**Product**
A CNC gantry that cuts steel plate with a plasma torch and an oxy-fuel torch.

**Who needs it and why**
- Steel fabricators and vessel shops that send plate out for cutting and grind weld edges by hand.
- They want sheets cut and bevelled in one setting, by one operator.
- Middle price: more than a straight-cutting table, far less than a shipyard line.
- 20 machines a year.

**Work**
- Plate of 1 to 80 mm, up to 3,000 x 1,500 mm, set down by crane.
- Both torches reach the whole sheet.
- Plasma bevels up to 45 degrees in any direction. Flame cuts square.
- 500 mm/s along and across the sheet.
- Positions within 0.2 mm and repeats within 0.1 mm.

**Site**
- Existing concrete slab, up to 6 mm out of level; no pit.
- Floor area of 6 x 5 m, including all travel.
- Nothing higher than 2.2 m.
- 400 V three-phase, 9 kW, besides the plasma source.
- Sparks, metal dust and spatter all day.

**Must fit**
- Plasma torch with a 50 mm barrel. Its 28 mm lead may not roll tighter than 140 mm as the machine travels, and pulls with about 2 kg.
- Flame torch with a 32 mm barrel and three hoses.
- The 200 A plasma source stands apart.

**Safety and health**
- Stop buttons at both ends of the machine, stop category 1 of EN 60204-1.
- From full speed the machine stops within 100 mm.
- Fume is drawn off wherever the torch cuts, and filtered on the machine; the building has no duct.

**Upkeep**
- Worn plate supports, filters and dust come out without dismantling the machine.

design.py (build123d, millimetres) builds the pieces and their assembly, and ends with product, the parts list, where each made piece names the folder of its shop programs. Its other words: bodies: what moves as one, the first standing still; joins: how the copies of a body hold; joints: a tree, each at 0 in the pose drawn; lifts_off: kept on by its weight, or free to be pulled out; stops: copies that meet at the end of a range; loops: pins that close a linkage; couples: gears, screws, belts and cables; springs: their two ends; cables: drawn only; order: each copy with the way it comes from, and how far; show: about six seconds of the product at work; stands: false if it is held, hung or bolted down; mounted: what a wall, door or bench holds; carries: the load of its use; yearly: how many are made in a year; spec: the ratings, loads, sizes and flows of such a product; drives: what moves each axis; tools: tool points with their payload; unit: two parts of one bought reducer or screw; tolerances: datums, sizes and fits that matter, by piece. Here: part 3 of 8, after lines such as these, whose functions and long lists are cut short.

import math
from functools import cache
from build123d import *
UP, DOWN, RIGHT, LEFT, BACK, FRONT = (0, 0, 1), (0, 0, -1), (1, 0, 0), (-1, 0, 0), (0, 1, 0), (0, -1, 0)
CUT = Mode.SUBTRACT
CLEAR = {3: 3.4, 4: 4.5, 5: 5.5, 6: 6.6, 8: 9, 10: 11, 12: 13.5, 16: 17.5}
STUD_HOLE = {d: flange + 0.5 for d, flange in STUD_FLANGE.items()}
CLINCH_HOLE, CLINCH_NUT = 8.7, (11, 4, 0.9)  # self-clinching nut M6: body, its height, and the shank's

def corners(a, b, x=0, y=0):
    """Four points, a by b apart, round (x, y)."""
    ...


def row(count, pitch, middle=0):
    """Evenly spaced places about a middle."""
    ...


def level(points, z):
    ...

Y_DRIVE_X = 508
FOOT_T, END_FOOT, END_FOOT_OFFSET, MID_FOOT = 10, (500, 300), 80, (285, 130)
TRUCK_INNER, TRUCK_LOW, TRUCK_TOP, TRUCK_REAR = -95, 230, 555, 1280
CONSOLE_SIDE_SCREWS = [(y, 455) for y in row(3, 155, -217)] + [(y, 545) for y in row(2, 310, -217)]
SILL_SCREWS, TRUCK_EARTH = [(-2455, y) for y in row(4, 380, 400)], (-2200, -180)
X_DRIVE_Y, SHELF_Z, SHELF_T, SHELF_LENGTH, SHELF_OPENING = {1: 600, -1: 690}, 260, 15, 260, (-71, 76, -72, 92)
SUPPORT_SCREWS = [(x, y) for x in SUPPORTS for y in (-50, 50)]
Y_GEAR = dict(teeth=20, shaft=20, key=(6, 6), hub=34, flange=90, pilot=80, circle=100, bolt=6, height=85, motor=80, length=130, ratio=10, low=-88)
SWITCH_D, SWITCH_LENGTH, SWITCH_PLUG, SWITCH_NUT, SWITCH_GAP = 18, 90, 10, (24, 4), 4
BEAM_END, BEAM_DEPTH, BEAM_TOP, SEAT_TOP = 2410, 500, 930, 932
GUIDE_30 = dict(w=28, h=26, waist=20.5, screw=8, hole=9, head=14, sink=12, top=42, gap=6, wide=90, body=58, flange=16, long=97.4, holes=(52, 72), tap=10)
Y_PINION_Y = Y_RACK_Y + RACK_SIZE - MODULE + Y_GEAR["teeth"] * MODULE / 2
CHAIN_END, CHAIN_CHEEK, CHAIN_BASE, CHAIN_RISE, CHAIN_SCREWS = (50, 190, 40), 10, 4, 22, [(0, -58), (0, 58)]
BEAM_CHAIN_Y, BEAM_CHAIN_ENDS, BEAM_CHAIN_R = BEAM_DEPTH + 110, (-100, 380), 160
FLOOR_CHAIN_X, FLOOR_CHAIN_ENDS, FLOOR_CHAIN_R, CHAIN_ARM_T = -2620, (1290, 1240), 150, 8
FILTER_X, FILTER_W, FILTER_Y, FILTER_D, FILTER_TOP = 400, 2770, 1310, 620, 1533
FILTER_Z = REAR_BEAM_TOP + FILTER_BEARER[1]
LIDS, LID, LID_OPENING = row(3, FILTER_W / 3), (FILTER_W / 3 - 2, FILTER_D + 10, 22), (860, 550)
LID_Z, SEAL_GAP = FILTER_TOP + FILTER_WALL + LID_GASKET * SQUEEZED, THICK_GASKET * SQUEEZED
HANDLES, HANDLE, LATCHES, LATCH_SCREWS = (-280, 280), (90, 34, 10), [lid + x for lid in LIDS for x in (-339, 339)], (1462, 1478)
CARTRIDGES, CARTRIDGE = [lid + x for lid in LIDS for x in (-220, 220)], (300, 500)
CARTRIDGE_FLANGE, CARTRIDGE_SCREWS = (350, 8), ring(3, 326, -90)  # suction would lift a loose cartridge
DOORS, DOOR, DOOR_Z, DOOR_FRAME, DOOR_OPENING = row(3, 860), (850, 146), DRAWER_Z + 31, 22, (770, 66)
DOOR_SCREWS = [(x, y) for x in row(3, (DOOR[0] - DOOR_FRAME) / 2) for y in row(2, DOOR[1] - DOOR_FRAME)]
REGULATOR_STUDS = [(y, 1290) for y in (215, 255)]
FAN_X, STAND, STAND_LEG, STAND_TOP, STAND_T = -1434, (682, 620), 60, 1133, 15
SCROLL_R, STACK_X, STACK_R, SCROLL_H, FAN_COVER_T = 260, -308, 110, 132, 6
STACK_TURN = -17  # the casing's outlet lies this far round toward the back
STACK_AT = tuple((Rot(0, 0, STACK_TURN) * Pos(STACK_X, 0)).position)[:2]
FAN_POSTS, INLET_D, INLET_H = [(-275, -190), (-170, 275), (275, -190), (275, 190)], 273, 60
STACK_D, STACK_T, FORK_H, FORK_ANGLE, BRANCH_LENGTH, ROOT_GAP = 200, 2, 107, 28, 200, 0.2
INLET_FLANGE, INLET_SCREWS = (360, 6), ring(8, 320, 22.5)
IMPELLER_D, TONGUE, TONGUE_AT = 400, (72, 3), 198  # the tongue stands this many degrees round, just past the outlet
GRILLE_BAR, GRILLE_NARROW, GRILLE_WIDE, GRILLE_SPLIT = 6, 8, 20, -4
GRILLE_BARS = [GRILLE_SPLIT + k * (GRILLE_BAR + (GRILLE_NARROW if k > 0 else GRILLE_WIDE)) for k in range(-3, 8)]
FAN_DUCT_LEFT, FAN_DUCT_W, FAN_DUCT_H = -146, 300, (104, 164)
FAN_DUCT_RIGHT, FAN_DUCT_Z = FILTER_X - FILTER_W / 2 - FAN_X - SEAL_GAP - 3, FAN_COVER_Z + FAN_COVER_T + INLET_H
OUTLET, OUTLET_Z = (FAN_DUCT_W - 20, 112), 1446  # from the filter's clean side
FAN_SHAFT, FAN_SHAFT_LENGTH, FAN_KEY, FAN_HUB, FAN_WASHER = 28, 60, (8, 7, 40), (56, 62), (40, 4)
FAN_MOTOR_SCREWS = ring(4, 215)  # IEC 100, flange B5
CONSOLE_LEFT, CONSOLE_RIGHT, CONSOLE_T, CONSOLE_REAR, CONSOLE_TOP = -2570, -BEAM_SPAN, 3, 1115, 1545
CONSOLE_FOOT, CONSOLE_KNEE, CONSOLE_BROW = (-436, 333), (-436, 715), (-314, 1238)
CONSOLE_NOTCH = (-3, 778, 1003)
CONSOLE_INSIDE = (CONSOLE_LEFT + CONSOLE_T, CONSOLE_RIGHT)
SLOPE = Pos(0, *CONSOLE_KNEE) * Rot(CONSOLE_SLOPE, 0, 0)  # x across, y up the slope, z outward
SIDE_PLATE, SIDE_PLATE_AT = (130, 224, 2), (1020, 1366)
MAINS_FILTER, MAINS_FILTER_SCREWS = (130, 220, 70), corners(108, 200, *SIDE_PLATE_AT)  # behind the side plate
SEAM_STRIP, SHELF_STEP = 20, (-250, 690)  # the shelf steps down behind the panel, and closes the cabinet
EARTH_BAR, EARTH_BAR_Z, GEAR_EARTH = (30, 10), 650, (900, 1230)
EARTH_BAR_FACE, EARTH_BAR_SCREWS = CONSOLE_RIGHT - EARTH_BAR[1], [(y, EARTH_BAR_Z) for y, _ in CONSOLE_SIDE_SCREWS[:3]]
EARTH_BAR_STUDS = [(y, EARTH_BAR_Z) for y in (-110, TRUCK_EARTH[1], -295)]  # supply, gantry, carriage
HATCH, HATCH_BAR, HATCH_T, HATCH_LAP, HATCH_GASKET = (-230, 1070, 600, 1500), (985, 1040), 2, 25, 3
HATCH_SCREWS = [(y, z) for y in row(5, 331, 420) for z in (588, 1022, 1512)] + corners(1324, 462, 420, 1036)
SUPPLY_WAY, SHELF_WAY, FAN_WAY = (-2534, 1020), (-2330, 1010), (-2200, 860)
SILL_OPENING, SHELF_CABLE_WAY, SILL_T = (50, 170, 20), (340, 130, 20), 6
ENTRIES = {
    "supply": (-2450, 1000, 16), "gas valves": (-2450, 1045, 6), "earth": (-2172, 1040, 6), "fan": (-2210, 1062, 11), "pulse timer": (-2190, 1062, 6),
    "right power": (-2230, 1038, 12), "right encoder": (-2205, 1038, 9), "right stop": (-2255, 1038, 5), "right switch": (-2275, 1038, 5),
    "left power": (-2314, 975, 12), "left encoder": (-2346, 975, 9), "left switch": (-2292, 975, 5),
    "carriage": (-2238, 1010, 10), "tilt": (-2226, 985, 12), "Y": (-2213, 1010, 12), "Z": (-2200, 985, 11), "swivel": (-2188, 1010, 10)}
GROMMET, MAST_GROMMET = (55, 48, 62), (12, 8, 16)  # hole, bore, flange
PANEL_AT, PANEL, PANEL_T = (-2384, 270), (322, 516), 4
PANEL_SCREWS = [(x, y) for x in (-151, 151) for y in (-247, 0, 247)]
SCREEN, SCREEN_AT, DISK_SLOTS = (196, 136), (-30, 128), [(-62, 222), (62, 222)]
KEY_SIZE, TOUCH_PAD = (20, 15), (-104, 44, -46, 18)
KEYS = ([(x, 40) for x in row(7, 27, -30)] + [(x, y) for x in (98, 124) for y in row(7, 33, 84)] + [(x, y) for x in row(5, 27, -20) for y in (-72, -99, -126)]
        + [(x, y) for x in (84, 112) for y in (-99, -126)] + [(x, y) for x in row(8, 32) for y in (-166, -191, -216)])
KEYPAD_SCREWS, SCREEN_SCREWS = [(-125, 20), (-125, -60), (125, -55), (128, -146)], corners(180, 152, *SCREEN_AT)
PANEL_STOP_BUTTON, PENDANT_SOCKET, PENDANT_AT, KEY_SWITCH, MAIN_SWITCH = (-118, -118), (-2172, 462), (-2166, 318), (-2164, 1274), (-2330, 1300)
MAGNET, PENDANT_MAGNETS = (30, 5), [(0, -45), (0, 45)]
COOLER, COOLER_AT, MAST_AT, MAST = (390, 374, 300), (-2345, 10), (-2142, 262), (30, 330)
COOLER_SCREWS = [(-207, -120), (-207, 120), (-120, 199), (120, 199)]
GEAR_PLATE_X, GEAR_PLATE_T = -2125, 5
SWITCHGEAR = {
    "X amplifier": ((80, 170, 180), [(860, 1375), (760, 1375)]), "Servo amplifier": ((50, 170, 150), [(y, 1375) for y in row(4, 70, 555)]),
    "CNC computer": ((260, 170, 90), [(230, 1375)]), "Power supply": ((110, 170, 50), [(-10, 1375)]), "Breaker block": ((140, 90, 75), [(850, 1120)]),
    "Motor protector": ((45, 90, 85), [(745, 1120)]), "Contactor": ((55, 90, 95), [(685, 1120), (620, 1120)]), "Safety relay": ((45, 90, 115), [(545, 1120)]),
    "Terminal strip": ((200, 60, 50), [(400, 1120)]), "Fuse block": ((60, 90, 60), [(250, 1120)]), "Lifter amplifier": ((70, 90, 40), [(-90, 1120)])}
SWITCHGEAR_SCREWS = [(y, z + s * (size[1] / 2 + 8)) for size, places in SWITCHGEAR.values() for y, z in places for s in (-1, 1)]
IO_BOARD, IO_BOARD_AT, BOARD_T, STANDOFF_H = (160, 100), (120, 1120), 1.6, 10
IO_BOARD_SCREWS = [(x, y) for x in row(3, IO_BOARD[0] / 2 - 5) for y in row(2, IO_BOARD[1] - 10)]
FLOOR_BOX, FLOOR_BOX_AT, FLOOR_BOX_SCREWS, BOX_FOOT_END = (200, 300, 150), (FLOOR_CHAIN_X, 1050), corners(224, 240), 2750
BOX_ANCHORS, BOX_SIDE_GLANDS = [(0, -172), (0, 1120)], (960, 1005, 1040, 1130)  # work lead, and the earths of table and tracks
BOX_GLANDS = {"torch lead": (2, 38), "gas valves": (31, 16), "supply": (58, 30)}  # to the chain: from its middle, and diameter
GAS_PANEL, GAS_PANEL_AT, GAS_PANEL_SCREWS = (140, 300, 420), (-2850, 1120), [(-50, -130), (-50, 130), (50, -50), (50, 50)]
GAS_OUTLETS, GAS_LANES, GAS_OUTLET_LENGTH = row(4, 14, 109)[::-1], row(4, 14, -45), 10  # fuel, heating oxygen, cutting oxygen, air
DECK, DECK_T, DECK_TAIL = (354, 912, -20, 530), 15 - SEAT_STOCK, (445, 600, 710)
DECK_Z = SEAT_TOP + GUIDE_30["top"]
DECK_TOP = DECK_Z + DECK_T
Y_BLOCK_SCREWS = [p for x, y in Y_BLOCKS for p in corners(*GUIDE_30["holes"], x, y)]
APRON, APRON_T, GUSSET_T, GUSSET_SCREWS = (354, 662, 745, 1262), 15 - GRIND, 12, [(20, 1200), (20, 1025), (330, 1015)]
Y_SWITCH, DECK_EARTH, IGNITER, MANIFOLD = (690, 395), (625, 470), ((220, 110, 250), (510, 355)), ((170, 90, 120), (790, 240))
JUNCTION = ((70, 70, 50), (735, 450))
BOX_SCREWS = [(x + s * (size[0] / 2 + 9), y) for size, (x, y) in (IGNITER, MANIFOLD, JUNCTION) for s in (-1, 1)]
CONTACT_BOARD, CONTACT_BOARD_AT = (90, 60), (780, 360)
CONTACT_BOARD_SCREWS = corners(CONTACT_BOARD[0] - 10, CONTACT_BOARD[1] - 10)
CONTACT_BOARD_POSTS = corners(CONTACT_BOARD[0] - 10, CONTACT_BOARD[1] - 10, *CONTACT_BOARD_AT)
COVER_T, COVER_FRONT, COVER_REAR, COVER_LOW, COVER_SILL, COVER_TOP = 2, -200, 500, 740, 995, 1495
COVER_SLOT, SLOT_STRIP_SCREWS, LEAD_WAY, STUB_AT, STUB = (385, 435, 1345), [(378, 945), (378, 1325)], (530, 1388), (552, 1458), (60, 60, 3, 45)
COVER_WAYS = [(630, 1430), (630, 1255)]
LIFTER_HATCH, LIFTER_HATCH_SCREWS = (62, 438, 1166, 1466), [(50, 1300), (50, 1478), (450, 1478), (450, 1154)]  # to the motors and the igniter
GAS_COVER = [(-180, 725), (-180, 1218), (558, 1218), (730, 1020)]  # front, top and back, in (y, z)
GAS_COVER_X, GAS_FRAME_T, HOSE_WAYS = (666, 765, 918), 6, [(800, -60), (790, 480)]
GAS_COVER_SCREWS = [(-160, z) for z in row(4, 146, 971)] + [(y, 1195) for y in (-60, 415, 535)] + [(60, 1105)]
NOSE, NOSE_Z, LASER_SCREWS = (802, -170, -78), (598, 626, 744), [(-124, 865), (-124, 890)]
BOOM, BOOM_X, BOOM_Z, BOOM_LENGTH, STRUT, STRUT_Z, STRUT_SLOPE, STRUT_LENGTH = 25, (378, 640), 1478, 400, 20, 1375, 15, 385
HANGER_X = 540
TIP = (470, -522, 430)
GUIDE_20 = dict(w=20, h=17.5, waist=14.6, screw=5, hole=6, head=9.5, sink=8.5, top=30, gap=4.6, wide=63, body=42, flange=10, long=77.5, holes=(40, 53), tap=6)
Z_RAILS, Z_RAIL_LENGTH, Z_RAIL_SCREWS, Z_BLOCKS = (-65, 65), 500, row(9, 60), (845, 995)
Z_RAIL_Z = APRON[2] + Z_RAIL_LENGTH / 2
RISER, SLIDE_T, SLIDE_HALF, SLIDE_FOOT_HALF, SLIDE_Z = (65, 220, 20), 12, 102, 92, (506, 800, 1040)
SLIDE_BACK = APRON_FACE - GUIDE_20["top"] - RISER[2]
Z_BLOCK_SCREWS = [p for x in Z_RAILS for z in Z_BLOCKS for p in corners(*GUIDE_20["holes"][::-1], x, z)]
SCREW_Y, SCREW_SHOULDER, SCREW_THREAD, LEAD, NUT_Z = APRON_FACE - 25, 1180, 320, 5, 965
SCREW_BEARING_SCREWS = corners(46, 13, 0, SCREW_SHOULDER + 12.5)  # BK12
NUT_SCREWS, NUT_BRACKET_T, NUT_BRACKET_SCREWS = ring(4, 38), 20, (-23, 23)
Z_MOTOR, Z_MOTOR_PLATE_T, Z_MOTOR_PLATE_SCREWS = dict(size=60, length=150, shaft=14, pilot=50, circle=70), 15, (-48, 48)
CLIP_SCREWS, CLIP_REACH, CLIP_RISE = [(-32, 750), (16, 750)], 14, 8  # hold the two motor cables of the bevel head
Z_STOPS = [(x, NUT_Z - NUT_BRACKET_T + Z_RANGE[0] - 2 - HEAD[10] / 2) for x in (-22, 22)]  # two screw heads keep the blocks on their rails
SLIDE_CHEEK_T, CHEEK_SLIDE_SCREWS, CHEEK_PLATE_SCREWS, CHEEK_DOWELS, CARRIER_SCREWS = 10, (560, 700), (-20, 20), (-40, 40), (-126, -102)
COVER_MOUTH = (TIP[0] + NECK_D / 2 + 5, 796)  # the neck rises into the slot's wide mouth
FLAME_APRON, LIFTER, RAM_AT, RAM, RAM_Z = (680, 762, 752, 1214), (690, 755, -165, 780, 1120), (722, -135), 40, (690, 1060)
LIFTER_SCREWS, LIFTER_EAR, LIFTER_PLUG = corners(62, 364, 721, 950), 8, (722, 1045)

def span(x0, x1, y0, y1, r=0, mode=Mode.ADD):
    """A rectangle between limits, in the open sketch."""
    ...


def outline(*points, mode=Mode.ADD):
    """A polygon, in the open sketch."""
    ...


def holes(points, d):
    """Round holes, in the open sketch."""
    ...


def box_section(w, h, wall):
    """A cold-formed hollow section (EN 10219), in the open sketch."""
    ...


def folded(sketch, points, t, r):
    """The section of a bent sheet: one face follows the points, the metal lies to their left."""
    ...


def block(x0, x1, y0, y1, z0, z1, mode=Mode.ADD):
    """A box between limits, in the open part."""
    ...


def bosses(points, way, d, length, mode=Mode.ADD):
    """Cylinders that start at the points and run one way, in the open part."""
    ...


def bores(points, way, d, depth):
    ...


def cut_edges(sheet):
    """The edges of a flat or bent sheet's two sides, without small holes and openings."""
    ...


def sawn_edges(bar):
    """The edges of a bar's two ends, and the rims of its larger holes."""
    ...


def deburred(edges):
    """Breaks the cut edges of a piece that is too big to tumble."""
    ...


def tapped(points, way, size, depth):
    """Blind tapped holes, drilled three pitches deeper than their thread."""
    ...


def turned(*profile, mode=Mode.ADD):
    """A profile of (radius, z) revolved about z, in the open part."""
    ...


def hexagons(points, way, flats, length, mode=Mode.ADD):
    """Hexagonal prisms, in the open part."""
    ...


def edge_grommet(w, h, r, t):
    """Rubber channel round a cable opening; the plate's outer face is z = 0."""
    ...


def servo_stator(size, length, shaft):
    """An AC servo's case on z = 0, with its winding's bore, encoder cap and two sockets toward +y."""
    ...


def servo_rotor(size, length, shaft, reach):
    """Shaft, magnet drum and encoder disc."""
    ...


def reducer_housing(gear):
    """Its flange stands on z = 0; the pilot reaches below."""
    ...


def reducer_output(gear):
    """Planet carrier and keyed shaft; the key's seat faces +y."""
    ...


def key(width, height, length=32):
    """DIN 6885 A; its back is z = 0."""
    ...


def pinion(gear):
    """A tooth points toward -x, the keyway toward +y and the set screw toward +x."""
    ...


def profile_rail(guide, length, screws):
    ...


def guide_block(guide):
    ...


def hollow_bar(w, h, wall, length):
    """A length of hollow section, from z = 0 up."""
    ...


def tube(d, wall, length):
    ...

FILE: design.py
def make_lid_latch():
    """On the wall's face y = 0: base, over-centre lever and the hook over the lid, drawn shut as one piece."""
    low, lid, skirt = LATCH_SCREWS[0] - 10, LID_Z + 3, (LID[1] - FILTER_D) / 2
    with BuildPart() as part:
        block(-11, 11, -2, 0, low, low + 60)
        block(-9, 9, -13, 0, low + 36, low + 60)
        block(-6, 6, -skirt - 3, -skirt - 0.5, low + 50, lid + 2)
        block(-6, 6, -skirt - 3, 10, lid, lid + 2)
        bores([(0, 0, z) for z in LATCH_SCREWS], FRONT, CLEAR[5], 2)
    return part.part


def make_filter_cartridge():
    """Hangs on z = 0 by its flange, which carries its own gasket."""
    (d, length), (flange, t) = CARTRIDGE, CARTRIDGE_FLANGE
    with BuildPart() as part:
        turned((0, -length), (d / 2, -length), (d / 2, 0), (flange / 2, 0), (flange / 2, t), (d / 2 - 45, t), (d / 2 - 45, 6 - length), (0, 6 - length))
        bores(level(CARTRIDGE_SCREWS, 0), UP, CLEAR[6], t)
    return part.part


@deburred(cut_edges)
def make_door_frame():
    """The door is drawn down onto it, so the gasket inside is squeezed just so far."""
    with BuildPart() as part:
        with BuildSketch():
            RectangleRounded(*DOOR, 10)
            RectangleRounded(*[side - 2 * DOOR_FRAME for side in DOOR], 20, mode=CUT)
            holes(DOOR_SCREWS, 6)
        extrude(amount=SEAL_GAP)
    return part.part


@deburred(cut_edges)
def make_dust_door():
    with BuildPart() as part:
        with BuildSketch():
            RectangleRounded(*DOOR, 10)
            holes(DOOR_SCREWS, CLEAR[6])
        extrude(amount=3)
    return part.part


def make_air_regulator():
    """Air filter and regulator on their bracket; the wall is x = 0."""
    (y0, z), (y1, _) = REGULATOR_STUDS
    with BuildPart() as part:
        block(0, 3, y0 - 15, y1 + 110, z - 15, z + 15)
        block(0, 150, y1 + 80, y1 + 100, z - 10, z + 8)
        block(42, 92, y1 + 62, y1 + 118, z - 25, z + 25)
        bosses([(67, y1 + 90, z - 120)], UP, 38, 100)
        bosses([(67, y1 + 90, z)], UP, 30, 65)
        bores([(0, y, z) for y in (y0, y1)], RIGHT, STUD_HOLE[6], 3)
    return part.part


# ---------------------------------------------------------------- fan; drawn about its shaft


@deburred(sawn_edges)
def make_stand_leg():
    return hollow_bar(STAND_LEG, STAND_LEG, 4, STAND_TOP - FILTER_Z)


@deburred(cut_edges)
def make_stand_arch():
    half = STAND[0] / 2 - STAND_LEG
    with BuildPart() as part:
        with BuildSketch():
            outline((-half, 0), (-half, -150), (40 - half, -150), (170 - half, -30), (half - 130, -30), (half - 110, -50), (half - 110, -300), (half, -300),
                    (half, 0))
        extrude(amount=6)
    return part.part


def fan_plate():
    RectangleRounded(*STAND, 10)
    with Locations(STACK_AT):
        Circle(STACK_R + 12)


@deburred(cut_edges)
def make_stand_top():
    with BuildPart() as part:
        with BuildSketch():
            fan_plate()
            holes([(0, 0)], 180.5)
            holes(FAN_MOTOR_SCREWS, 12)
        extrude(amount=STAND_T)
    return part.part


@deburred(cut_edges)
def make_fan_cover():
    """Bars across the outlet keep a hand from the wheel."""
    with BuildSketch() as grille:
        Circle(STACK_D / 2 - 4)
        with Locations([(x, 0) for x in GRILLE_BARS]):
            Rectangle(GRILLE_BAR, STACK_D, mode=CUT)
    with BuildPart() as part:
        with BuildSketch():
            fan_plate()
            holes([(0, 0)], INLET_D - 40)
            with Locations(Location(STACK_AT, STACK_TURN)):
                add(grille.sketch, mode=CUT)
            holes(FAN_POSTS, CLEAR[10])
            holes(INLET_SCREWS, 8)
        extrude(amount=FAN_COVER_T)
    return part.part


@deburred(cut_edges)
def make_fan_scroll():
    """Rolled round the wheel and the outlet, with its seam in one straight."""
    lean = math.asin((SCROLL_R - STACK_R) / -STACK_X)
    with BuildPart() as part:
        with BuildSketch():
            for inset, mode in ((0, Mode.ADD), (3, CUT)):
                ends = [[(x - (r - inset) * math.sin(lean), s * (r - inset) * math.cos(lean)) for x, r in ((0, SCROLL_R), (STACK_X, STACK_R))] for s in (1, -1)]
                with BuildLine():
                    ThreePointArc(ends[0][0], (SCROLL_R - inset, 0), ends[1][0])
                    ThreePointArc(ends[0][1], (STACK_X - STACK_R + inset, 0), ends[1][1])
                    Line(*ends[0])
                    Line(*ends[1])
                make_face(mode=mode)
            with Locations(((Vector(ends[0][0]) + Vector(ends[0][1])) / 2)):
                Rectangle(0.6, 20, rotation=math.degrees(lean), mode=CUT)
        extrude(amount=SCROLL_H)
    return part.part


def make_fan_post():
    with BuildPart() as part:
        bosses([(0, 0, 0)], UP, 25, SCROLL_H)
        tapped([(0, 0, SCROLL_H)], DOWN, 10, 20)
    return part.part


def make_fan_inlet():
    return tube(INLET_D, 4, INLET_H - INLET_FLANGE[1])


@deburred(cut_edges)
def make_inlet_flange():
    d, t = INLET_FLANGE
    with BuildPart() as part:
        with BuildSketch():
            Circle(d / 2)
            holes([(0, 0)], INLET_D - 16)
            holes(INLET_SCREWS, CLEAR[8])
        extrude(amount=t)
    return part.part


def make_fan_tongue():
    """Turns the air from the wheel into the outlet."""
    length, t = TONGUE
    with BuildPart() as part:
        with BuildSketch():
            span(IMPELLER_D / 2 + 12, IMPELLER_D / 2 + 12 + length, 0, SCROLL_H - 1)
        extrude(amount=t)
    return part.part


@deburred(cut_edges)
def make_fan_duct():
    half, (low, high) = FAN_DUCT_W / 2, FAN_DUCT_H
    with BuildPart() as part:
        with BuildSketch(Plane.YZ.offset(FAN_DUCT_LEFT)) as section:
            folded(section, [(-half, high), (-half, 0), (half, 0), (half, high)], 3, 3)
        extrude(amount=FAN_DUCT_RIGHT - FAN_DUCT_LEFT)
        with BuildSketch(Plane.XZ):
            outline((FAN_DUCT_LEFT, low), (FAN_DUCT_RIGHT, high), (FAN_DUCT_LEFT, high))
        extrude(amount=half, both=True, mode=CUT)
        bores([(0, 0, 0)], UP, INLET_D - 16, 3)
    return part.part


@deburred(cut_edges)
def make_fan_duct_roof():
    low, high = FAN_DUCT_H
    with BuildPart() as part:
        with BuildSketch(Plane.XZ) as section:
            folded(section, [(FAN_DUCT_RIGHT - 0.4, high), (FAN_DUCT_LEFT, low), (FAN_DUCT_LEFT, 3)], 3, 3)
        extrude(amount=FAN_DUCT_W / 2 - 3, both=True)
        chamfer(part.edges().filter_by(Axis.X).group_by(Axis.Z)[0], 3)  # clears the duct's bends
    return part.part


@deburred(cut_edges)
def make_duct_flange():
    with BuildPart() as part:
        with BuildSketch():
            span(-FAN_DUCT_W / 2 - 12, FAN_DUCT_W / 2 + 12, FAN_DUCT_Z - 6, FAN_DUCT_Z + FAN_DUCT_H[1] + 12, 6)
            with Locations((0, OUTLET_Z)):
                RectangleRounded(*OUTLET, 8, mode=CUT)
        extrude(amount=3)
    return part.part


def rolled_shell(length, *mitres):
    """A duct up from z = 0 whose ends lie behind the mitres; its edges are square to the sheet, and its seam is on +y."""
    with BuildPart() as form:
        Cylinder(STACK_D / 2, length, arc_size=360 - math.degrees(2 * ROOT_GAP / STACK_D), rotation=(0, 0, 90), align=None)
        for mitre in mitres:
            split(bisect_by=mitre, keep=Keep.BOTTOM)
    with BuildPart() as part:
        thicken(form.faces().filter_by(GeomType.CYLINDER)[0], amount=-STACK_T)
    return part.part


def mitre_plane(z, lean):
    """Through the axis at z, less half the root gap; it looks up, leaning toward +y."""
    return Plane((0, 0, z), z_dir=(0, math.sin(math.radians(lean)), math.cos(math.radians(lean)))).offset(-ROOT_GAP / 2)


@deburred(cut_edges)
def make_outlet_neck():
    return rolled_shell(FORK_H, *[mitre_plane(FORK_H, side * FORK_ANGLE / 2) for side in (-1, 1)])


@deburred(cut_edges)
def make_outlet_branch():
    """Drawn from the fork, with the crotch on +y."""
    return rolled_shell(BRANCH_LENGTH, mitre_plane(0, 180 + FORK_ANGLE / 2), mitre_plane(0, 90 + FORK_ANGLE))


def make_fan_motor():
    """Hangs from its flange on z = 0."""
    with BuildPart() as part:
        turned((0, -305), (85, -305), (97, -285), (97, -220), (86, -220), (86, -14), (125, -14), (125, 0), (90, 0), (90, 4), (35, 4), (35, -2), (17.52, -2),
               (17.52, -40), (50.5, -40), (50.5, -200), (0, -200))
        with BuildSketch(Plane.XY.offset(-220)):
            with PolarLocations(89, 24):
                Rectangle(14, 4)
        extrude(amount=180)
        block(-50, 50, 80, 140, -150, -50)
        bores(level(FAN_MOTOR_SCREWS, 0), DOWN, 14.5, 14)
    return part.part


def make_fan_motor_rotor():
    r, end = FAN_SHAFT / 2, FAN_SHAFT_LENGTH
    with BuildPart() as part:
        turned((0, -199.95), (50, -199.95), (50, -40.05), (17.5, -40.05), (17.5, 0), (r, 0), (r, end - 1), (r - 1, end), (0, end))
        bores([(0, 0, end)], DOWN, 10, 24)
        with BuildSketch(Plane.XZ.offset(-r)):
            with Locations((0, end / 2)):
                SlotOverall(FAN_KEY[2], FAN_KEY[0], rotation=90)
        extrude(amount=4, mode=CUT)
    return part.part


def make_fan_key():
    return key(*FAN_KEY)


def make_fan_washer():
    with BuildPart() as part:
        bosses([(0, 0, 0)], UP, *FAN_WASHER)
        bores([(0, 0, 0)], UP, CLEAR[10], FAN_WASHER[1])
    return part.part


def make_impeller():
    """Backward-curved wheel; z = 0 is the motor's flange."""
    bore, hub, top, rim = FAN_SHAFT / 2 + 0.01, FAN_HUB[0] / 2, FAN_HUB[1], IMPELLER_D / 2
    with BuildPart() as part:
        turned((bore, 0), (hub, 0), (hub, 19), (rim, 19), (rim, 22), (hub, 22), (hub, top), (bore, top))
        block(-FAN_KEY[0] / 2, FAN_KEY[0] / 2, 0, FAN_SHAFT / 2 + 3.3, 0, top, CUT)
        turned((115, 110), (rim, 110), (rim, 112), (117, 112), (117, 144), (115, 144))
        with BuildSketch(Plane.XY.offset(22)):
            with PolarLocations(152, 8):
                Rectangle(2, 130, rotation=35)
        extrude(amount=88)
    return part.part


# ---------------------------------------------------------------- console; side panels drawn in (y, z)


@deburred(cut_edges)
def make_console_lower_side():
    front, rear, top = CONSOLE_NOTCH
    with BuildPart() as part:
        with BuildSketch():
            outline(CONSOLE_FOOT, (front, CONSOLE_FOOT[1]), (front, top), (rear, top), (rear, TRUCK_TOP), (CONSOLE_REAR, TRUCK_TOP),
                    (CONSOLE_REAR, CONSOLE_BROW[1]), CONSOLE_BROW, CONSOLE_KNEE)
            holes(CONSOLE_SIDE_SCREWS + EARTH_BAR_SCREWS, CLEAR[6])
        extrude(amount=CONSOLE_T)
    return part.part


@deburred(cut_edges)
def make_console_upper_side():
    with BuildPart() as part:
        with BuildSketch():
            span(CONSOLE_BROW[0], CONSOLE_REAR, CONSOLE_BROW[1] + 2, CONSOLE_TOP - CONSOLE_T)
            holes(MAINS_FILTER_SCREWS, CLEAR[6])
        extrude(amount=CONSOLE_T)
    return part.part


def make_side_plate():
    with BuildPart() as part:
        with BuildSketch():
            with Locations(SIDE_PLATE_AT):
                RectangleRounded(*SIDE_PLATE[:2], 3)
            holes(MAINS_FILTER_SCREWS, CLEAR[6])
        extrude(amount=SIDE_PLATE[2])
    return part.part


def seam_strip(start, end):
    """Closes the seam at the brow's height from behind."""
    with BuildPart() as part:
        with BuildSketch():
            span(start, end, *row(2, SEAM_STRIP, CONSOLE_BROW[1] + 5))
        extrude(amount=CONSOLE_T)
    return part.part


@deburred(cut_edges)
def make_side_seam_strip():
    return seam_strip(CONSOLE_BROW[0] + 2 * CONSOLE_T, CONSOLE_REAR - CONSOLE_T)


@deburred(cut_edges)
def make_brow_seam_strip():
    return seam_strip(*CONSOLE_INSIDE)


def hatch_openings(hole):
    """One above the shelf and one below it, with the screws' holes, in the open sketch."""
    front, rear, low, high = HATCH
    span(front, rear, low, HATCH_BAR[0], 20, CUT)
    span(front, rear, HATCH_BAR[1], high, 20, CUT)
    holes(HATCH_SCREWS, hole)


def hatch_outline():
    span(*[edge + side * HATCH_LAP for edge, side in zip(HATCH, (-1, 1, -1, 1))], 12)


def make_hatch_gasket():
    with BuildPart() as part:
        with BuildSketch():
            hatch_outline()
            hatch_openings(CLEAR[6])
        extrude(amount=HATCH_GASKET)
    return part.part


@deburred(cut_edges)
def make_console_outer_side():
    top = CONSOLE_TOP - CONSOLE_T
    with BuildPart() as part:
        with BuildSketch():
            outline(CONSOLE_FOOT, (CONSOLE_REAR, CONSOLE_FOOT[1]), (CONSOLE_REAR, top), (CONSOLE_BROW[0], top), CONSOLE_BROW, CONSOLE_KNEE)
            hatch_openings(CLINCH_HOLE)
        extrude(amount=CONSOLE_T)
    return part.part


@deburred(cut_edges)
def make_console_hatch():
    with BuildPart() as part:
        with BuildSketch():
            hatch_outline()
            holes(HATCH_SCREWS, CLEAR[6])
        extrude(amount=HATCH_T)
    return part.part


@deburred(cut_edges)
def make_console_front():
    left, right = CONSOLE_INSIDE
    with BuildPart() as part:
        with BuildSketch(Plane.YZ.offset(left)) as section:
            folded(section, [CONSOLE_BROW, CONSOLE_KNEE, CONSOLE_FOOT], CONSOLE_T, CONSOLE_T)
        extrude(amount=right - left)
        with BuildSketch(Plane(SLOPE)):
            with Locations(PANEL_AT):
                RectangleRounded(PANEL[0] - 40, PANEL[1] - 40, 5)
                with Locations(*PANEL_SCREWS):
                    Circle(CLEAR[5] / 2)
            with Locations(PENDANT_SOCKET):
                Circle(11.15)
        extrude(amount=-CONSOLE_T, mode=CUT)
    return part.part


@deburred(cut_edges)
def make_console_brow():
    with BuildPart() as part:
        with BuildSketch():
            span(*CONSOLE_INSIDE, CONSOLE_BROW[1] + 2, CONSOLE_TOP - CONSOLE_T)
            holes([KEY_SWITCH], 22.3)
        extrude(amount=CONSOLE_T)
    return part.part


@deburred(cut_edges)
def make_console_back():
    with BuildPart() as part:
        with BuildSketch():
            span(*CONSOLE_INSIDE, TRUCK_TOP, CONSOLE_TOP - CONSOLE_T)
            holes([MAIN_SWITCH], 22.3)
            holes([FAN_WAY], GROMMET[0])
        extrude(amount=CONSOLE_T)
    return part.part


@deburred(cut_edges)
def make_console_roof():
    with BuildPart() as part:
        with BuildSketch():
            span(CONSOLE_LEFT, CONSOLE_RIGHT + CONSOLE_T, CONSOLE_BROW[0], CONSOLE_REAR)
            holes([MAST_AT], MAST_GROMMET[0])
            with Locations(COOLER_AT):
                holes([(0, -90), (0, 90)], 130)  # cooled air
                holes(COOLER_SCREWS, CLINCH_HOLE)
        extrude(amount=CONSOLE_T)
    return part.part


@deburred(cut_edges)
def make_console_sill():
    with BuildPart() as part:
        with BuildSketch():
            span(CONSOLE_INSIDE[0], -BEAM_END - 15, CONSOLE_FOOT[0] + CONSOLE_T, CONSOLE_REAR - CONSOLE_T)
            holes(SILL_SCREWS, CLEAR[8])
            with Locations(SUPPLY_WAY):
                RectangleRounded(*SILL_OPENING, mode=CUT)
        extrude(amount=SILL_T)
    return part.part


@deburred(cut_edges)
def make_console_shelf():
    """Roofs the beam's end and floors the cabinet, so that no dust reaches the switchgear."""
    (left, right), (step, low), top = CONSOLE_INSIDE, SHELF_STEP, CONSOLE_NOTCH[2]
    with BuildPart() as part:
        with BuildSketch(Plane.YZ.offset(left)) as section:
            folded(section, [(CONSOLE_FOOT[0] + CONSOLE_T, low), (step, low), (step, top), (CONSOLE_REAR - CONSOLE_T, top)], CONSOLE_T, CONSOLE_T)
        extrude(amount=right - left)
        with BuildSketch(Plane.XY.offset(top)):
            with Locations(SHELF_WAY):
                RectangleRounded(*SHELF_CABLE_WAY)
        extrude(amount=CONSOLE_T, mode=CUT)
    return part.part


@deburred(cut_edges)
def make_gear_plate():
    with BuildPart() as part:
        with BuildSketch():
            span(-200, 930, CONSOLE_NOTCH[2] + CONSOLE_T, CONSOLE_TOP - CONSOLE_T)
            holes(SWITCHGEAR_SCREWS, 5)
            holes([GEAR_EARTH], 8)
            with Locations(IO_BOARD_AT):
                holes(IO_BOARD_SCREWS, 3)
        extrude(amount=GEAR_PLATE_T)
    return part.part


@deburred(sawn_edges)
def make_earth_bar():
    with BuildPart() as part:
        with BuildSketch():
            span(EARTH_BAR_SCREWS[0][0] - 20, EARTH_BAR_SCREWS[-1][0] + 20, *row(2, EARTH_BAR[0], EARTH_BAR_Z))
            holes(EARTH_BAR_SCREWS, 6)
            holes(EARTH_BAR_STUDS, 8)
        extrude(amount=EARTH_BAR[1])
    return part.part


@deburred(sawn_edges)
def make_mast():
    return tube(MAST[0], 2, MAST[1])


def make_beacon():
    with BuildPart() as part:
        turned((0, 0), (MAST[0] / 2 + 0.1, 0), (MAST[0] / 2 + 0.1, -20), (22, -20), (22, -2), (25, 0), (25, 65), (18, 75), (0, 75))
        bores([(0, 0, -10)], BACK, 5, 22)
    return part.part


def grommet(hole, bore, flange, t):
    """The panel's outer face is z = 0."""
    with BuildPart() as part:
        turned((bore / 2, 2), (flange / 2, 2), (flange / 2, 0), (hole / 2, 0), (hole / 2, -t), (flange / 2, -t), (flange / 2, -t - 2), (bore / 2, -t - 2))
        fillet(part.edges().filter_by(GeomType.CIRCLE).sort_by(SortBy.RADIUS)[-4:], 0.8)
    return part.part


def make_console_grommet():
    return grommet(*GROMMET, CONSOLE_T)

def make_shelf_grommet():
    """Its membrane closes round each cable."""
    with BuildPart() as part:
        add(edge_grommet(*SHELF_CABLE_WAY, CONSOLE_T))
        with BuildSketch():
            RectangleRounded(*SHELF_CABLE_WAY)
            for x, y, d in ENTRIES.values():
                holes([(x - SHELF_WAY[0], y - SHELF_WAY[1])], d)
        extrude(amount=2)
    return part.part


def make_sill_grommet():
    return edge_grommet(*SILL_OPENING, SILL_T)


def make_mast_grommet():
    return grommet(*MAST_GROMMET, CONSOLE_T)


def make_roof_cooler():
    w, d, h = COOLER
    with BuildPart() as part:
        with BuildSketch():
            RectangleRounded(w, d, 8)
        extrude(amount=h)
        with BuildSketch():
            with Locations(*COOLER_SCREWS):
                Rectangle(26, 26)
            holes(COOLER_SCREWS, CLEAR[6])
        extrude(amount=3)
        with BuildSketch(Plane.YZ.offset(w / 2)):  # louvres
            with Locations(*[(0, z) for z in row(11, 22, 170)]):
                Rectangle(d - 30, 11)
            span(40, 130, 78, 98)  # grip of the mat's cover
        extrude(amount=-12, mode=CUT)
        block(50, 90, -d / 2, 8 - d / 2, 190, 280, CUT)  # thermostat's recess
        bores([(0, -90, 0), (0, 90, 0)], UP, 130, 40)
    return part.part


@deburred(cut_edges)
def make_operator_panel():
    with BuildPart() as part:
        with BuildSketch():
            RectangleRounded(*PANEL, 4)
            with Locations(SCREEN_AT):
                Rectangle(*SCREEN, mode=CUT)
            with Locations(*KEYS):
                Rectangle(KEY_SIZE[0] + 1, KEY_SIZE[1] + 1, mode=CUT)
            with Locations(*DISK_SLOTS):
                SlotOverall(90, 6, mode=CUT)
            span(*TOUCH_PAD, mode=CUT)
            holes([PANEL_STOP_BUTTON], 22.3)
            holes(PANEL_SCREWS, CLEAR[5])
            holes(KEYPAD_SCREWS + SCREEN_SCREWS, 4)
        extrude(amount=PANEL_T)
    return part.part


def make_keypad():
    x0, x1, y0, y1 = TOUCH_PAD
    with BuildPart() as part:
        with BuildSketch():
            span(-135, 137, -228, 36)
            span(-124, 137, 36, 47.6)
            span(82, 137, 36, 232)
            span(-112, 137, 216, 232)  # behind the disk slots
            span(-140, -95, -143, -93, mode=CUT)
            holes(KEYPAD_SCREWS, CLEAR[4])
            holes(SCREEN_SCREWS, 14)
        extrude(amount=-6)
        with BuildSketch():
            with Locations(*KEYS):
                Rectangle(*KEY_SIZE)
            span(x0 + 0.5, x1 - 0.5, y0 + 0.5, y1 - 0.5)
        extrude(amount=PANEL_T + 2)
    return part.part


def make_screen():
    with BuildPart() as part:
        with BuildSketch():
            with Locations(SCREEN_AT):
                Rectangle(SCREEN[0] - 1, SCREEN[1] - 1)
        extrude(amount=PANEL_T - 1)
        extrude(part.faces().sort_by(Axis.Z)[0], amount=25)
        with BuildSketch():
            with Locations(*SCREEN_SCREWS):
                SlotCenterToCenter(12, 11, rotation=90)
                Circle(CLEAR[4] / 2, mode=CUT)
            span(-140, 140, 0, SCREEN_SCREWS[0][1] - 4, mode=CUT)
        extrude(amount=-6)
    return part.part


def panel_fitting():
    """Body of a 22 mm panel device, in the open part; the panel's face is z = 0."""
    turned((0, -40), (10, -40), (10, -13), (11, -13), (11, 0), (14.5, 0), (14.5, 6), (11, 10), (0, 10))


def make_key_switch():
    with BuildPart() as part:
        panel_fitting()
        block(-1, 1, -10, 10, 8, 32)
    return part.part


def make_main_switch():
    with BuildPart() as part:
        panel_fitting()
        block(-32, 32, -32, 32, 0, 6)
        block(-6, 6, -28, 28, 6, 30)
    return part.part


def make_pendant_socket():
    with BuildPart() as part:
        panel_fitting()
        bosses([(0, 0, 10)], UP, 16, 18)
    return part.part


def make_ring_nut():
    with BuildPart() as part:
        turned((11, 0), (14.5, 0), (14.5, 6), (11, 6))
    return part.part


def make_pendant():
    with BuildPart() as part:
        with BuildSketch():
            RectangleRounded(84, 160, 10)
        extrude(amount=42)
        bosses([(0, -40, 42)], UP, 56, 12)  # handwheel
        bosses([(-20, 20, 42), (20, 20, 42)], UP, 18, 12)
        block(-28, 28, 42, 68, 40, 42, CUT)
        bores(level(PENDANT_MAGNETS, 0), UP, MAGNET[0] + 0.1, MAGNET[1])
    return part.part


def make_pendant_magnet():
    with BuildPart() as part:
        bosses([(0, 0, 0)], UP, *MAGNET)
    return part.part


def switchgear(name):
    """Its back is z = 0, with a lug at the top and the bottom and plugs on its face."""
    w, h, depth = SWITCHGEAR[name][0]
    with BuildPart() as part:
        block(-w / 2, w / 2, -h / 2 - 16, h / 2 + 16, 0, 3)
        block(-w / 2, w / 2, -h / 2, h / 2, 0, depth - 10)
        for y in (-0.3 * h, 0.3 * h):
            block(-0.4 * w, 0.4 * w, y - 0.12 * h, y + 0.12 * h, 0, depth)
        bores([(0, s * (h / 2 + 8), 0) for s in (-1, 1)], UP, CLEAR[5], 3)
    return part.part


def make_x_amplifier():
    return switchgear("X amplifier")


def make_servo_amplifier():
    return switchgear("Servo amplifier")


def make_cnc_computer():
    return switchgear("CNC computer")


def make_power_supply():
    return switchgear("Power supply")


def make_breaker_block():
    return switchgear("Breaker block")


def make_motor_protector():
    return switchgear("Motor protector")


def make_fuse_block():
    return switchgear("Fuse block")


def make_contactor():
    return switchgear("Contactor")


def make_safety_relay():
    return switchgear("Safety relay")


def make_terminal_strip():
    return switchgear("Terminal strip")


def make_lifter_amplifier():
    return switchgear("Lifter amplifier")


def make_mains_filter():
    with BuildPart() as part:
        with BuildSketch():
            with Locations(SIDE_PLATE_AT):
                Rectangle(*MAINS_FILTER[:2])
        extrude(amount=-MAINS_FILTER[2])
        bores(level(MAINS_FILTER_SCREWS, 0), DOWN, 6, 12)
    return part.part


def board(size, screws):
    with BuildPart() as part:
        with BuildSketch():
            Rectangle(*size)
            holes(screws, 3.2)
        extrude(amount=BOARD_T)
    return part.part


def make_io_board():
    return board(IO_BOARD, IO_BOARD_SCREWS)


def make_board_standoff():
    with BuildPart() as part:
        hexagons([(0, 0, 0)], UP, 5.5, STANDOFF_H)
        bosses([(0, 0, 0)], DOWN, 3, 6)
        bores([(0, 0, STANDOFF_H)], DOWN, 3, 7)
    return part.part


def make_floor_box():
    w, length, h = FLOOR_BOX
    with BuildPart() as part:
        with BuildSketch():
            RectangleRounded(w, length, 8)
        extrude(amount=h)
        with BuildSketch():
            RectangleRounded(w + 48, length - 30, 6)
            holes(FLOOR_BOX_SCREWS, CLEAR[6])
        extrude(amount=3)
        for x, d in BOX_GLANDS.values():
            bosses([(x, length / 2, CHAIN_RISE)], BACK, d, 20)
        bosses([(w / 2, y - FLOOR_BOX_AT[1], 15) for y in BOX_SIDE_GLANDS], RIGHT, 22, 20)  # to table and tracks
        bosses([(x, -length / 2, h / 2) for x in row(2, 110)], FRONT, 38, 20)  # from the mains and the plasma source
        bosses([(-w / 2, 0, h - 30)], LEFT, 16, 20)  # to the gas panel's valves
    return part.part


def make_gas_panel():
    """Stands in the open air, where the pressures are set. Each gas has a regulator, a gauge and a valve that shuts without current."""
    w, length, h = GAS_PANEL
    lines, face = row(3, 80), 20
    with BuildPart() as part:
        with BuildSketch():
            RectangleRounded(w, length, 6)
            holes(GAS_PANEL_SCREWS, CLEAR[6])
        extrude(amount=3)
        block(face, face + 3, -length / 2, length / 2, 0, h)
        bosses([(face - 20, y, 0) for y in lines], UP, 14, h)
        bosses([(face, y, 270) for y in lines], LEFT, 50, 55)  # regulators
        bosses([(face, y, 270) for y in lines], LEFT, 36, 85)
        bosses([(face, y, 350) for y in lines], LEFT, 56, 40)  # gauges
        for y in lines:
            block(face - 60, face, y - 20, y + 20, 120, 180)  # valves
        block(face, w / 2, GAS_OUTLETS[-1] - 10, GAS_OUTLETS[0] + 10, 0, 40)
        bosses([(w / 2, y, CHAIN_RISE) for y in GAS_OUTLETS], RIGHT, 12, GAS_OUTLET_LENGTH)
    return part.part


@deburred(cut_edges)
def make_box_foot():
    """Runs on behind the box as the floor chain's bed."""
    half, (x, y) = FLOOR_BOX[0] / 2 + 30, (a - b for a, b in zip(GAS_PANEL_AT, FLOOR_BOX_AT))
    with BuildPart() as part:
        with BuildSketch():
            span(-half, half, BOX_ANCHORS[0][1] - 25, BOX_FOOT_END - FLOOR_BOX_AT[1], 4)
            span(x - GAS_PANEL[0] / 2 - 10, 0, *row(2, GAS_PANEL[1] + 20, y), 4)
            with Locations((x, y)):
                holes(GAS_PANEL_SCREWS, 6)
            holes(BOX_ANCHORS, CLEAR[16])
            holes(FLOOR_BOX_SCREWS + [(y, FLOOR_CHAIN_ENDS[0] - FLOOR_BOX_AT[1]) for _, y in CHAIN_SCREWS], 6)
        extrude(amount=FOOT_T)
    return part.part


# ---------------------------------------------------------------- carriage


def make_y_guide_block():
    return guide_block(GUIDE_30)


def make_y_pinion():
    return pinion(Y_GEAR)


def make_y_key():
    return key(*Y_GEAR["key"])


def make_y_reducer():
    return reducer_housing(Y_GEAR)


def make_y_output_shaft():
    return reducer_output(Y_GEAR)


def make_y_motor_stator():
    return servo_stator(Y_GEAR["motor"], Y_GEAR["length"], Y_GEAR["motor"] / 6)


def make_y_motor_rotor():
    return servo_rotor(Y_GEAR["motor"], Y_GEAR["length"], Y_GEAR["motor"] / 6, 49)


@deburred(cut_edges)
def make_carriage_deck():
    with BuildPart() as part:
        with BuildSketch():
            span(*DECK)
            span(DECK[0], DECK_TAIL[1], DECK[3], DECK_TAIL[2])  # takes the cable chain's end
            holes([(BEAM_CHAIN_ENDS[1], BEAM_CHAIN_Y + y) for _, y in CHAIN_SCREWS], 6)
            span(DECK_TAIL[0] + 15, DECK_TAIL[1] - 15, DECK[3], DECK_TAIL[2] - 15, 15, CUT)
            with Locations(Pos(Y_DRIVE_X, Y_PINION_Y) * Rot(0, 0, 90)):
                span(*SHELF_OPENING, 8, CUT)
                holes(SUPPORT_SCREWS, 10)
            holes(Y_BLOCK_SCREWS, CLEAR[10])
            holes([Y_SWITCH], SWITCH_D)
            holes([DECK_EARTH], 8)
            holes(BOX_SCREWS, 6)
        extrude(amount=DECK_T)
        tapped(level(CONTACT_BOARD_POSTS, DECK_T), DOWN, 3, 7)
    return part.part


@deburred(cut_edges)
def make_lifter_apron():
    with BuildPart() as part:
        with BuildSketch():
            span(*APRON)
            with Locations((TIP[0], 0)):
                holes([(x, Z_RAIL_Z + z) for x in Z_RAILS for z in Z_RAIL_SCREWS], 5)
                holes(SCREW_BEARING_SCREWS, 6)
                holes(Z_STOPS, 10)
        extrude(amount=APRON_T)
        tapped([(TIP[0] + x, APRON[3], APRON_T / 2) for x in Z_MOTOR_PLATE_SCREWS], FRONT, 6, 13)
    return part.part


@deburred(cut_edges)
def make_flame_apron():
    with BuildPart() as part:
        with BuildSketch():
            span(*FLAME_APRON)
            holes(LIFTER_SCREWS, 6)
            holes([LIFTER_PLUG], 24)
        extrude(amount=15)
    return part.part


@deburred(cut_edges)
def make_carriage_gusset():
    with BuildPart() as part:
        with BuildSketch():
            outline((DECK[2], DECK_TOP), (380, DECK_TOP), (380, DECK_TOP + 40), (50, 1240), (DECK[2], 1240))
            holes(GUSSET_SCREWS, 6)
        extrude(amount=GUSSET_T)
    return part.part


@deburred(cut_edges)
def make_gas_frame():
    with BuildPart() as part:
        with BuildSketch():
            outline((-174, 735), (-24, 735), (-24, DECK_Z), (120, DECK_Z), (120, 1175), (550, 1175), (550, 1210), (-174, 1210))
            holes(GAS_COVER_SCREWS, 6)
            holes(LASER_SCREWS, 5)
        extrude(amount=GAS_FRAME_T)
    return part.part


def make_laser_nose():
    (left, front, rear), (point, low, top) = NOSE, NOSE_Z
    with BuildPart() as part:
        with BuildSketch(Plane.XY.offset(low)) as section:
            folded(section, [(left, rear), (left, front), (DECK[1], front), (DECK[1], rear)], COVER_T, COVER_T)
        extrude(amount=top - low)
        with BuildSketch(Plane.XZ.offset(-front)):
            outline((left + 8, low), ((left + DECK[1]) / 2, point), (DECK[1] - 8, low))
        extrude(amount=-COVER_T)
    return part.part


def make_plate_laser():
    """Looks down through the nose; its back is z = 0."""
    (y, low), (_, high) = LASER_SCREWS
    with BuildPart() as part:
        block(y - 20, y + 20, low - 15, high + 10, -3, 0)
        block(y - 20, y + 20, low - 75, low - 15, -70, 0)
        bosses([(y, low - 75, -50)], FRONT, 22, 40)
        bores(level(LASER_SCREWS, 0), DOWN, CLEAR[5], 3)
    return part.part


def deck_box(size):
    """A unit with a lug at each end, in the open part."""
    w, d, h = size
    block(-w / 2 - 18, w / 2 + 18, -20, 20, 0, 4)
    block(-w / 2, w / 2, -d / 2, d / 2, 0, h)
    bores([(s * (w / 2 + 9), 0, 0) for s in (-1, 1)], UP, CLEAR[6], 4)


def make_arc_igniter():
    with BuildPart() as part:
        deck_box(IGNITER[0])
        bosses([(x, 0, IGNITER[0][2]) for x in row(3, 70)], UP, 40, 20)
    return part.part


def make_gas_manifold():
    w, d, h = MANIFOLD[0]
    with BuildPart() as part:
        deck_box((w, d, h / 2))
        for x in row(3, 55):
            block(x - 18, x + 18, 0, 36, h / 2, h - 10)  # solenoids
        bosses([(x, -24, h / 2) for x in row(3, 55)], UP, 24, h / 2)  # flashback arrestors
    return part.part


def make_junction_box():
    with BuildPart() as part:
        deck_box(JUNCTION[0])
    return part.part


def make_contact_board():
    return board(CONTACT_BOARD, CONTACT_BOARD_SCREWS)


# ---------------------------------------------------------------- carriage covers


def lifter_cover_side(hatch):
    with BuildPart() as part:
        with BuildSketch() as plate:
            outline((COVER_FRONT, COVER_LOW), (DECK[2] - 2, COVER_LOW), (DECK[2] - 2, COVER_SILL), (COVER_REAR, COVER_SILL), (COVER_REAR, COVER_TOP),
                    (COVER_FRONT, COVER_TOP))
            fillet(plate.vertices().sort_by_distance((COVER_FRONT, COVER_TOP, 0))[0], 2 * COVER_T)
            holes(GUSSET_SCREWS, CLEAR[6])
            if hatch:
                span(*LIFTER_HATCH, 20, CUT)
                holes(LIFTER_HATCH_SCREWS, CLEAR[5])
        extrude(amount=COVER_T)
    return part.part


@deburred(cut_edges)
def make_lifter_cover_side():
    return lifter_cover_side(False)


@deburred(cut_edges)
def make_lifter_hatch_side():
    return lifter_cover_side(True)


@deburred(cut_edges)
def make_lifter_hatch():
    y0, y1, z0, z1 = LIFTER_HATCH
    with BuildPart() as part:
        with BuildSketch():
            span(y0 - 24, y1 + 24, z0 - 24, z1 + 24, 10)
            holes(LIFTER_HATCH_SCREWS, CLEAR[5])
        extrude(amount=COVER_T)
    return part.part


@deburred(cut_edges)
def make_lifter_cover():
    left, right, top = COVER_SLOT
    with BuildPart() as part:
        with BuildSketch(Plane.YZ.offset(APRON[0])) as section:
            folded(section, [(COVER_REAR, COVER_TOP), (COVER_FRONT, COVER_TOP), (COVER_FRONT, COVER_LOW)], COVER_T, COVER_T)
        extrude(amount=APRON[1] - APRON[0])
        with BuildSketch(Plane.XZ.offset(-COVER_FRONT)):
            span(left, right, COVER_LOW, top)  # the tilt motor's cable rises in it
            span(left, COVER_MOUTH[0], COVER_LOW, COVER_MOUTH[1])
            for points, d in (([LEAD_WAY], GROMMET[0]), ([STUB_AT], 44), (SLOT_STRIP_SCREWS, CLEAR[5])):
                with Locations(*points):
                    Circle(d / 2)
        extrude(amount=-COVER_T, mode=CUT)
    return part.part


@deburred(cut_edges)
def make_lifter_cover_back():
    with BuildPart() as part:
        with BuildSketch():
            span(*APRON[:2], COVER_SILL + 6, COVER_TOP - COVER_T)
            holes(COVER_WAYS, GROMMET[0])
            span(DECK_TAIL[0], DECK_TAIL[1], COVER_SILL - 20, COVER_SILL + 175, 15, CUT)  # leads from the chain
        extrude(amount=COVER_T)
    return part.part


def make_slot_brush():
    """The tilt motor's cable parts its bristles, which are drawn as one strip."""
    left, right, top = COVER_SLOT
    with BuildPart() as part:
        with BuildSketch():
            span(left - 15, right + 3, 830, top + 3)
            holes(SLOT_STRIP_SCREWS, CLEAR[5])
        extrude(amount=4)
    return part.part


def make_grommet():
    return grommet(*GROMMET, COVER_T)


def make_lead_stub():
    return hollow_bar(*STUB)


@deburred(sawn_edges)
def make_boom_bar():
    return hollow_bar(BOOM, BOOM, 2, BOOM_LENGTH)


def make_boom_strut():
    """Mitred where it stands on the cover."""
    with BuildPart() as part:
        with BuildSketch(Plane.XY.offset(-10)):
            box_section(STRUT, STRUT, 2)
        extrude(amount=STRUT_LENGTH + 10)
        split(bisect_by=Plane.XY.rotated((STRUT_SLOPE, 0, 0)), keep=Keep.TOP)
    return part.part


def make_boom_cross_bar():
    with BuildPart() as part:
        with BuildSketch():
            span(BOOM_X[0] + BOOM / 2, BOOM_X[1] - BOOM / 2, -10, 10)
            holes([(HANGER_X, 0)], 6)
        extrude(amount=10)
    return part.part


def make_lead_hanger():
    """Spring balancer: its cord pays out as the torch leans, and the lead slides in its ring. Drawn wound in as one piece."""
    with BuildPart() as part:
        turned((0, 10), (3, 10), (3, 0), (7, 0), (7, -6), (2, -8), (2, -100), (0, -100))
        bosses([(0, -12, -48)], BACK, 52, 24)
        with Locations((0, 0, -124)):
            Torus(25, 3.5, rotation=(90, 0, 0))
    return part.part


@deburred(cut_edges)
def make_gas_cover_side():
    (front, low), *_ = GAS_COVER
    with BuildPart() as part:
        with BuildSketch() as plate:
            outline(*GAS_COVER, (690, 1002), (520, COVER_SILL), (-18, COVER_SILL), (-18, low))
            fillet(plate.vertices().sort_by_distance((*GAS_COVER[1], 0))[0], 2 * COVER_T)
            holes(GAS_COVER_SCREWS, CLEAR[6])
        extrude(amount=COVER_T)
    return part.part


@deburred(cut_edges)
def make_gas_cover():
    left, step, right = GAS_COVER_X
    with BuildPart() as part:
        with BuildSketch(Plane.YZ.offset(left)) as section:
            folded(section, GAS_COVER[::-1], COVER_T, COVER_T)
        extrude(amount=right - left)
        block(left, step, GAS_COVER[0][0], DECK[2] - 2, GAS_COVER[0][1], GAS_COVER[1][1], CUT)  # the flame lifter stands here
        bores(level(HOSE_WAYS, GAS_COVER[1][1]), DOWN, GROMMET[0], COVER_T)
    return part.part


@deburred(cut_edges)
def make_gas_cover_cheek():
    (front, low), (_, top) = GAS_COVER[:2]
    with BuildPart() as part:
        with BuildSketch() as plate:
            span(front, DECK[2] - 2, low, top)
            fillet(plate.vertices().sort_by_distance((front, top, 0))[0], 2 * COVER_T)
        extrude(amount=COVER_T)
    return part.part


# ---------------------------------------------------------------- plasma lifter


def make_z_guide_rail():
    return profile_rail(GUIDE_20, Z_RAIL_LENGTH, Z_RAIL_SCREWS)


def make_z_guide_block():
    return guide_block(GUIDE_20)


def make_slide_riser():
    w, length, t = RISER
    with BuildPart() as part:
        with BuildSketch():
            Rectangle(w, length)
            holes([p for z in row(2, Z_BLOCKS[1] - Z_BLOCKS[0]) for p in corners(*GUIDE_20["holes"][::-1], 0, z)], CLEAR[6])
        extrude(amount=t)
    return part.part


@deburred(cut_edges)
def make_slide_plate():
    low, step, top = SLIDE_Z
    with BuildPart() as part:
        with BuildSketch():
            span(-SLIDE_FOOT_HALF, SLIDE_FOOT_HALF, low, step)
            span(-SLIDE_HALF, SLIDE_HALF, step, top)
            span(-40, 40, 560, 660, 25, CUT)  # the swivel actuator's back
            holes(Z_BLOCK_SCREWS + [(x, NUT_Z - NUT_BRACKET_T / 2) for x in NUT_BRACKET_SCREWS], CLEAR[6])
            holes(CLIP_SCREWS, 5)
        extrude(amount=SLIDE_T)
        for side in (-1, 1):
            tapped([(side * SLIDE_FOOT_HALF, z, SLIDE_T / 2) for z in CHEEK_SLIDE_SCREWS], (-side, 0, 0), 6, 13)
    return part.part


def make_cable_clip():
    """Its screw is on the origin, its loop toward -x."""
    with BuildPart() as part:
        block(-CLIP_REACH, 6, -6, 6, 0, 1.6)
        bosses([(-CLIP_REACH, -6, CLIP_RISE)], BACK, 2 * CLIP_RISE - 0.4, 12)
        bores([(-CLIP_REACH, -6, CLIP_RISE)], BACK, 12, 12)
        bores([(0, 0, 0)], UP, CLEAR[5], 1.6)
    return part.part


def make_ball_screw():
    """16 x 5; its shoulder is z = 0, the journal and drive end above."""
    with BuildPart() as part:
        turned((0, -SCREW_THREAD), (7, -SCREW_THREAD), (8, 1 - SCREW_THREAD), (8, 0), (6, 0), (6, 36), (5, 36), (5, 51), (0, 51))
    return part.part


def make_ball_nut():
    """Its flange seats on z = 0."""
    with BuildPart() as part:
        with BuildSketch():
            Circle(24)
            Rectangle(50, 40, mode=Mode.INTERSECT)
            holes(NUT_SCREWS, CLEAR[5])
        extrude(amount=10)
        bosses([(0, 0, 0)], DOWN, 27.97, 40)
        bores([(0, 0, 10)], DOWN, 16.04, 50)
    return part.part


def make_nut_bracket():
    """Its top is z = 0."""
    back = SLIDE_BACK - SCREW_Y
    with BuildPart() as part:
        with BuildSketch():
            span(-30, 30, back, 21, 2)
            holes([(0, 0)], 28)
            holes(NUT_SCREWS, 5)
        extrude(amount=-NUT_BRACKET_T)
        tapped([(x, back, -NUT_BRACKET_T / 2) for x in NUT_BRACKET_SCREWS], BACK, 6, 16)
    return part.part


def make_screw_bearing():
    """Fixed support BK12; its base is y = 25."""
    with BuildPart() as part:
        block(-30, 30, -7.5, 25, 0, 25)
        block(-17, 17, -18, 0, 0, 25)
        turned((0, 0), (9.02, 0), (9.02, 4), (11.02, 4), (11.02, 21), (9.02, 21), (9.02, 25), (0, 25), mode=CUT)
        bores([(x, 25, z - SCREW_SHOULDER) for x, z in SCREW_BEARING_SCREWS], FRONT, CLEAR[6], 33)
    return part.part


def make_screw_bearing_rings():
    with BuildPart() as part:
        turned((6, 0), (9, 0), (9, 4.02), (11, 4.02), (11, 20.98), (9, 20.98), (9, 26), (6, 26))
    return part.part
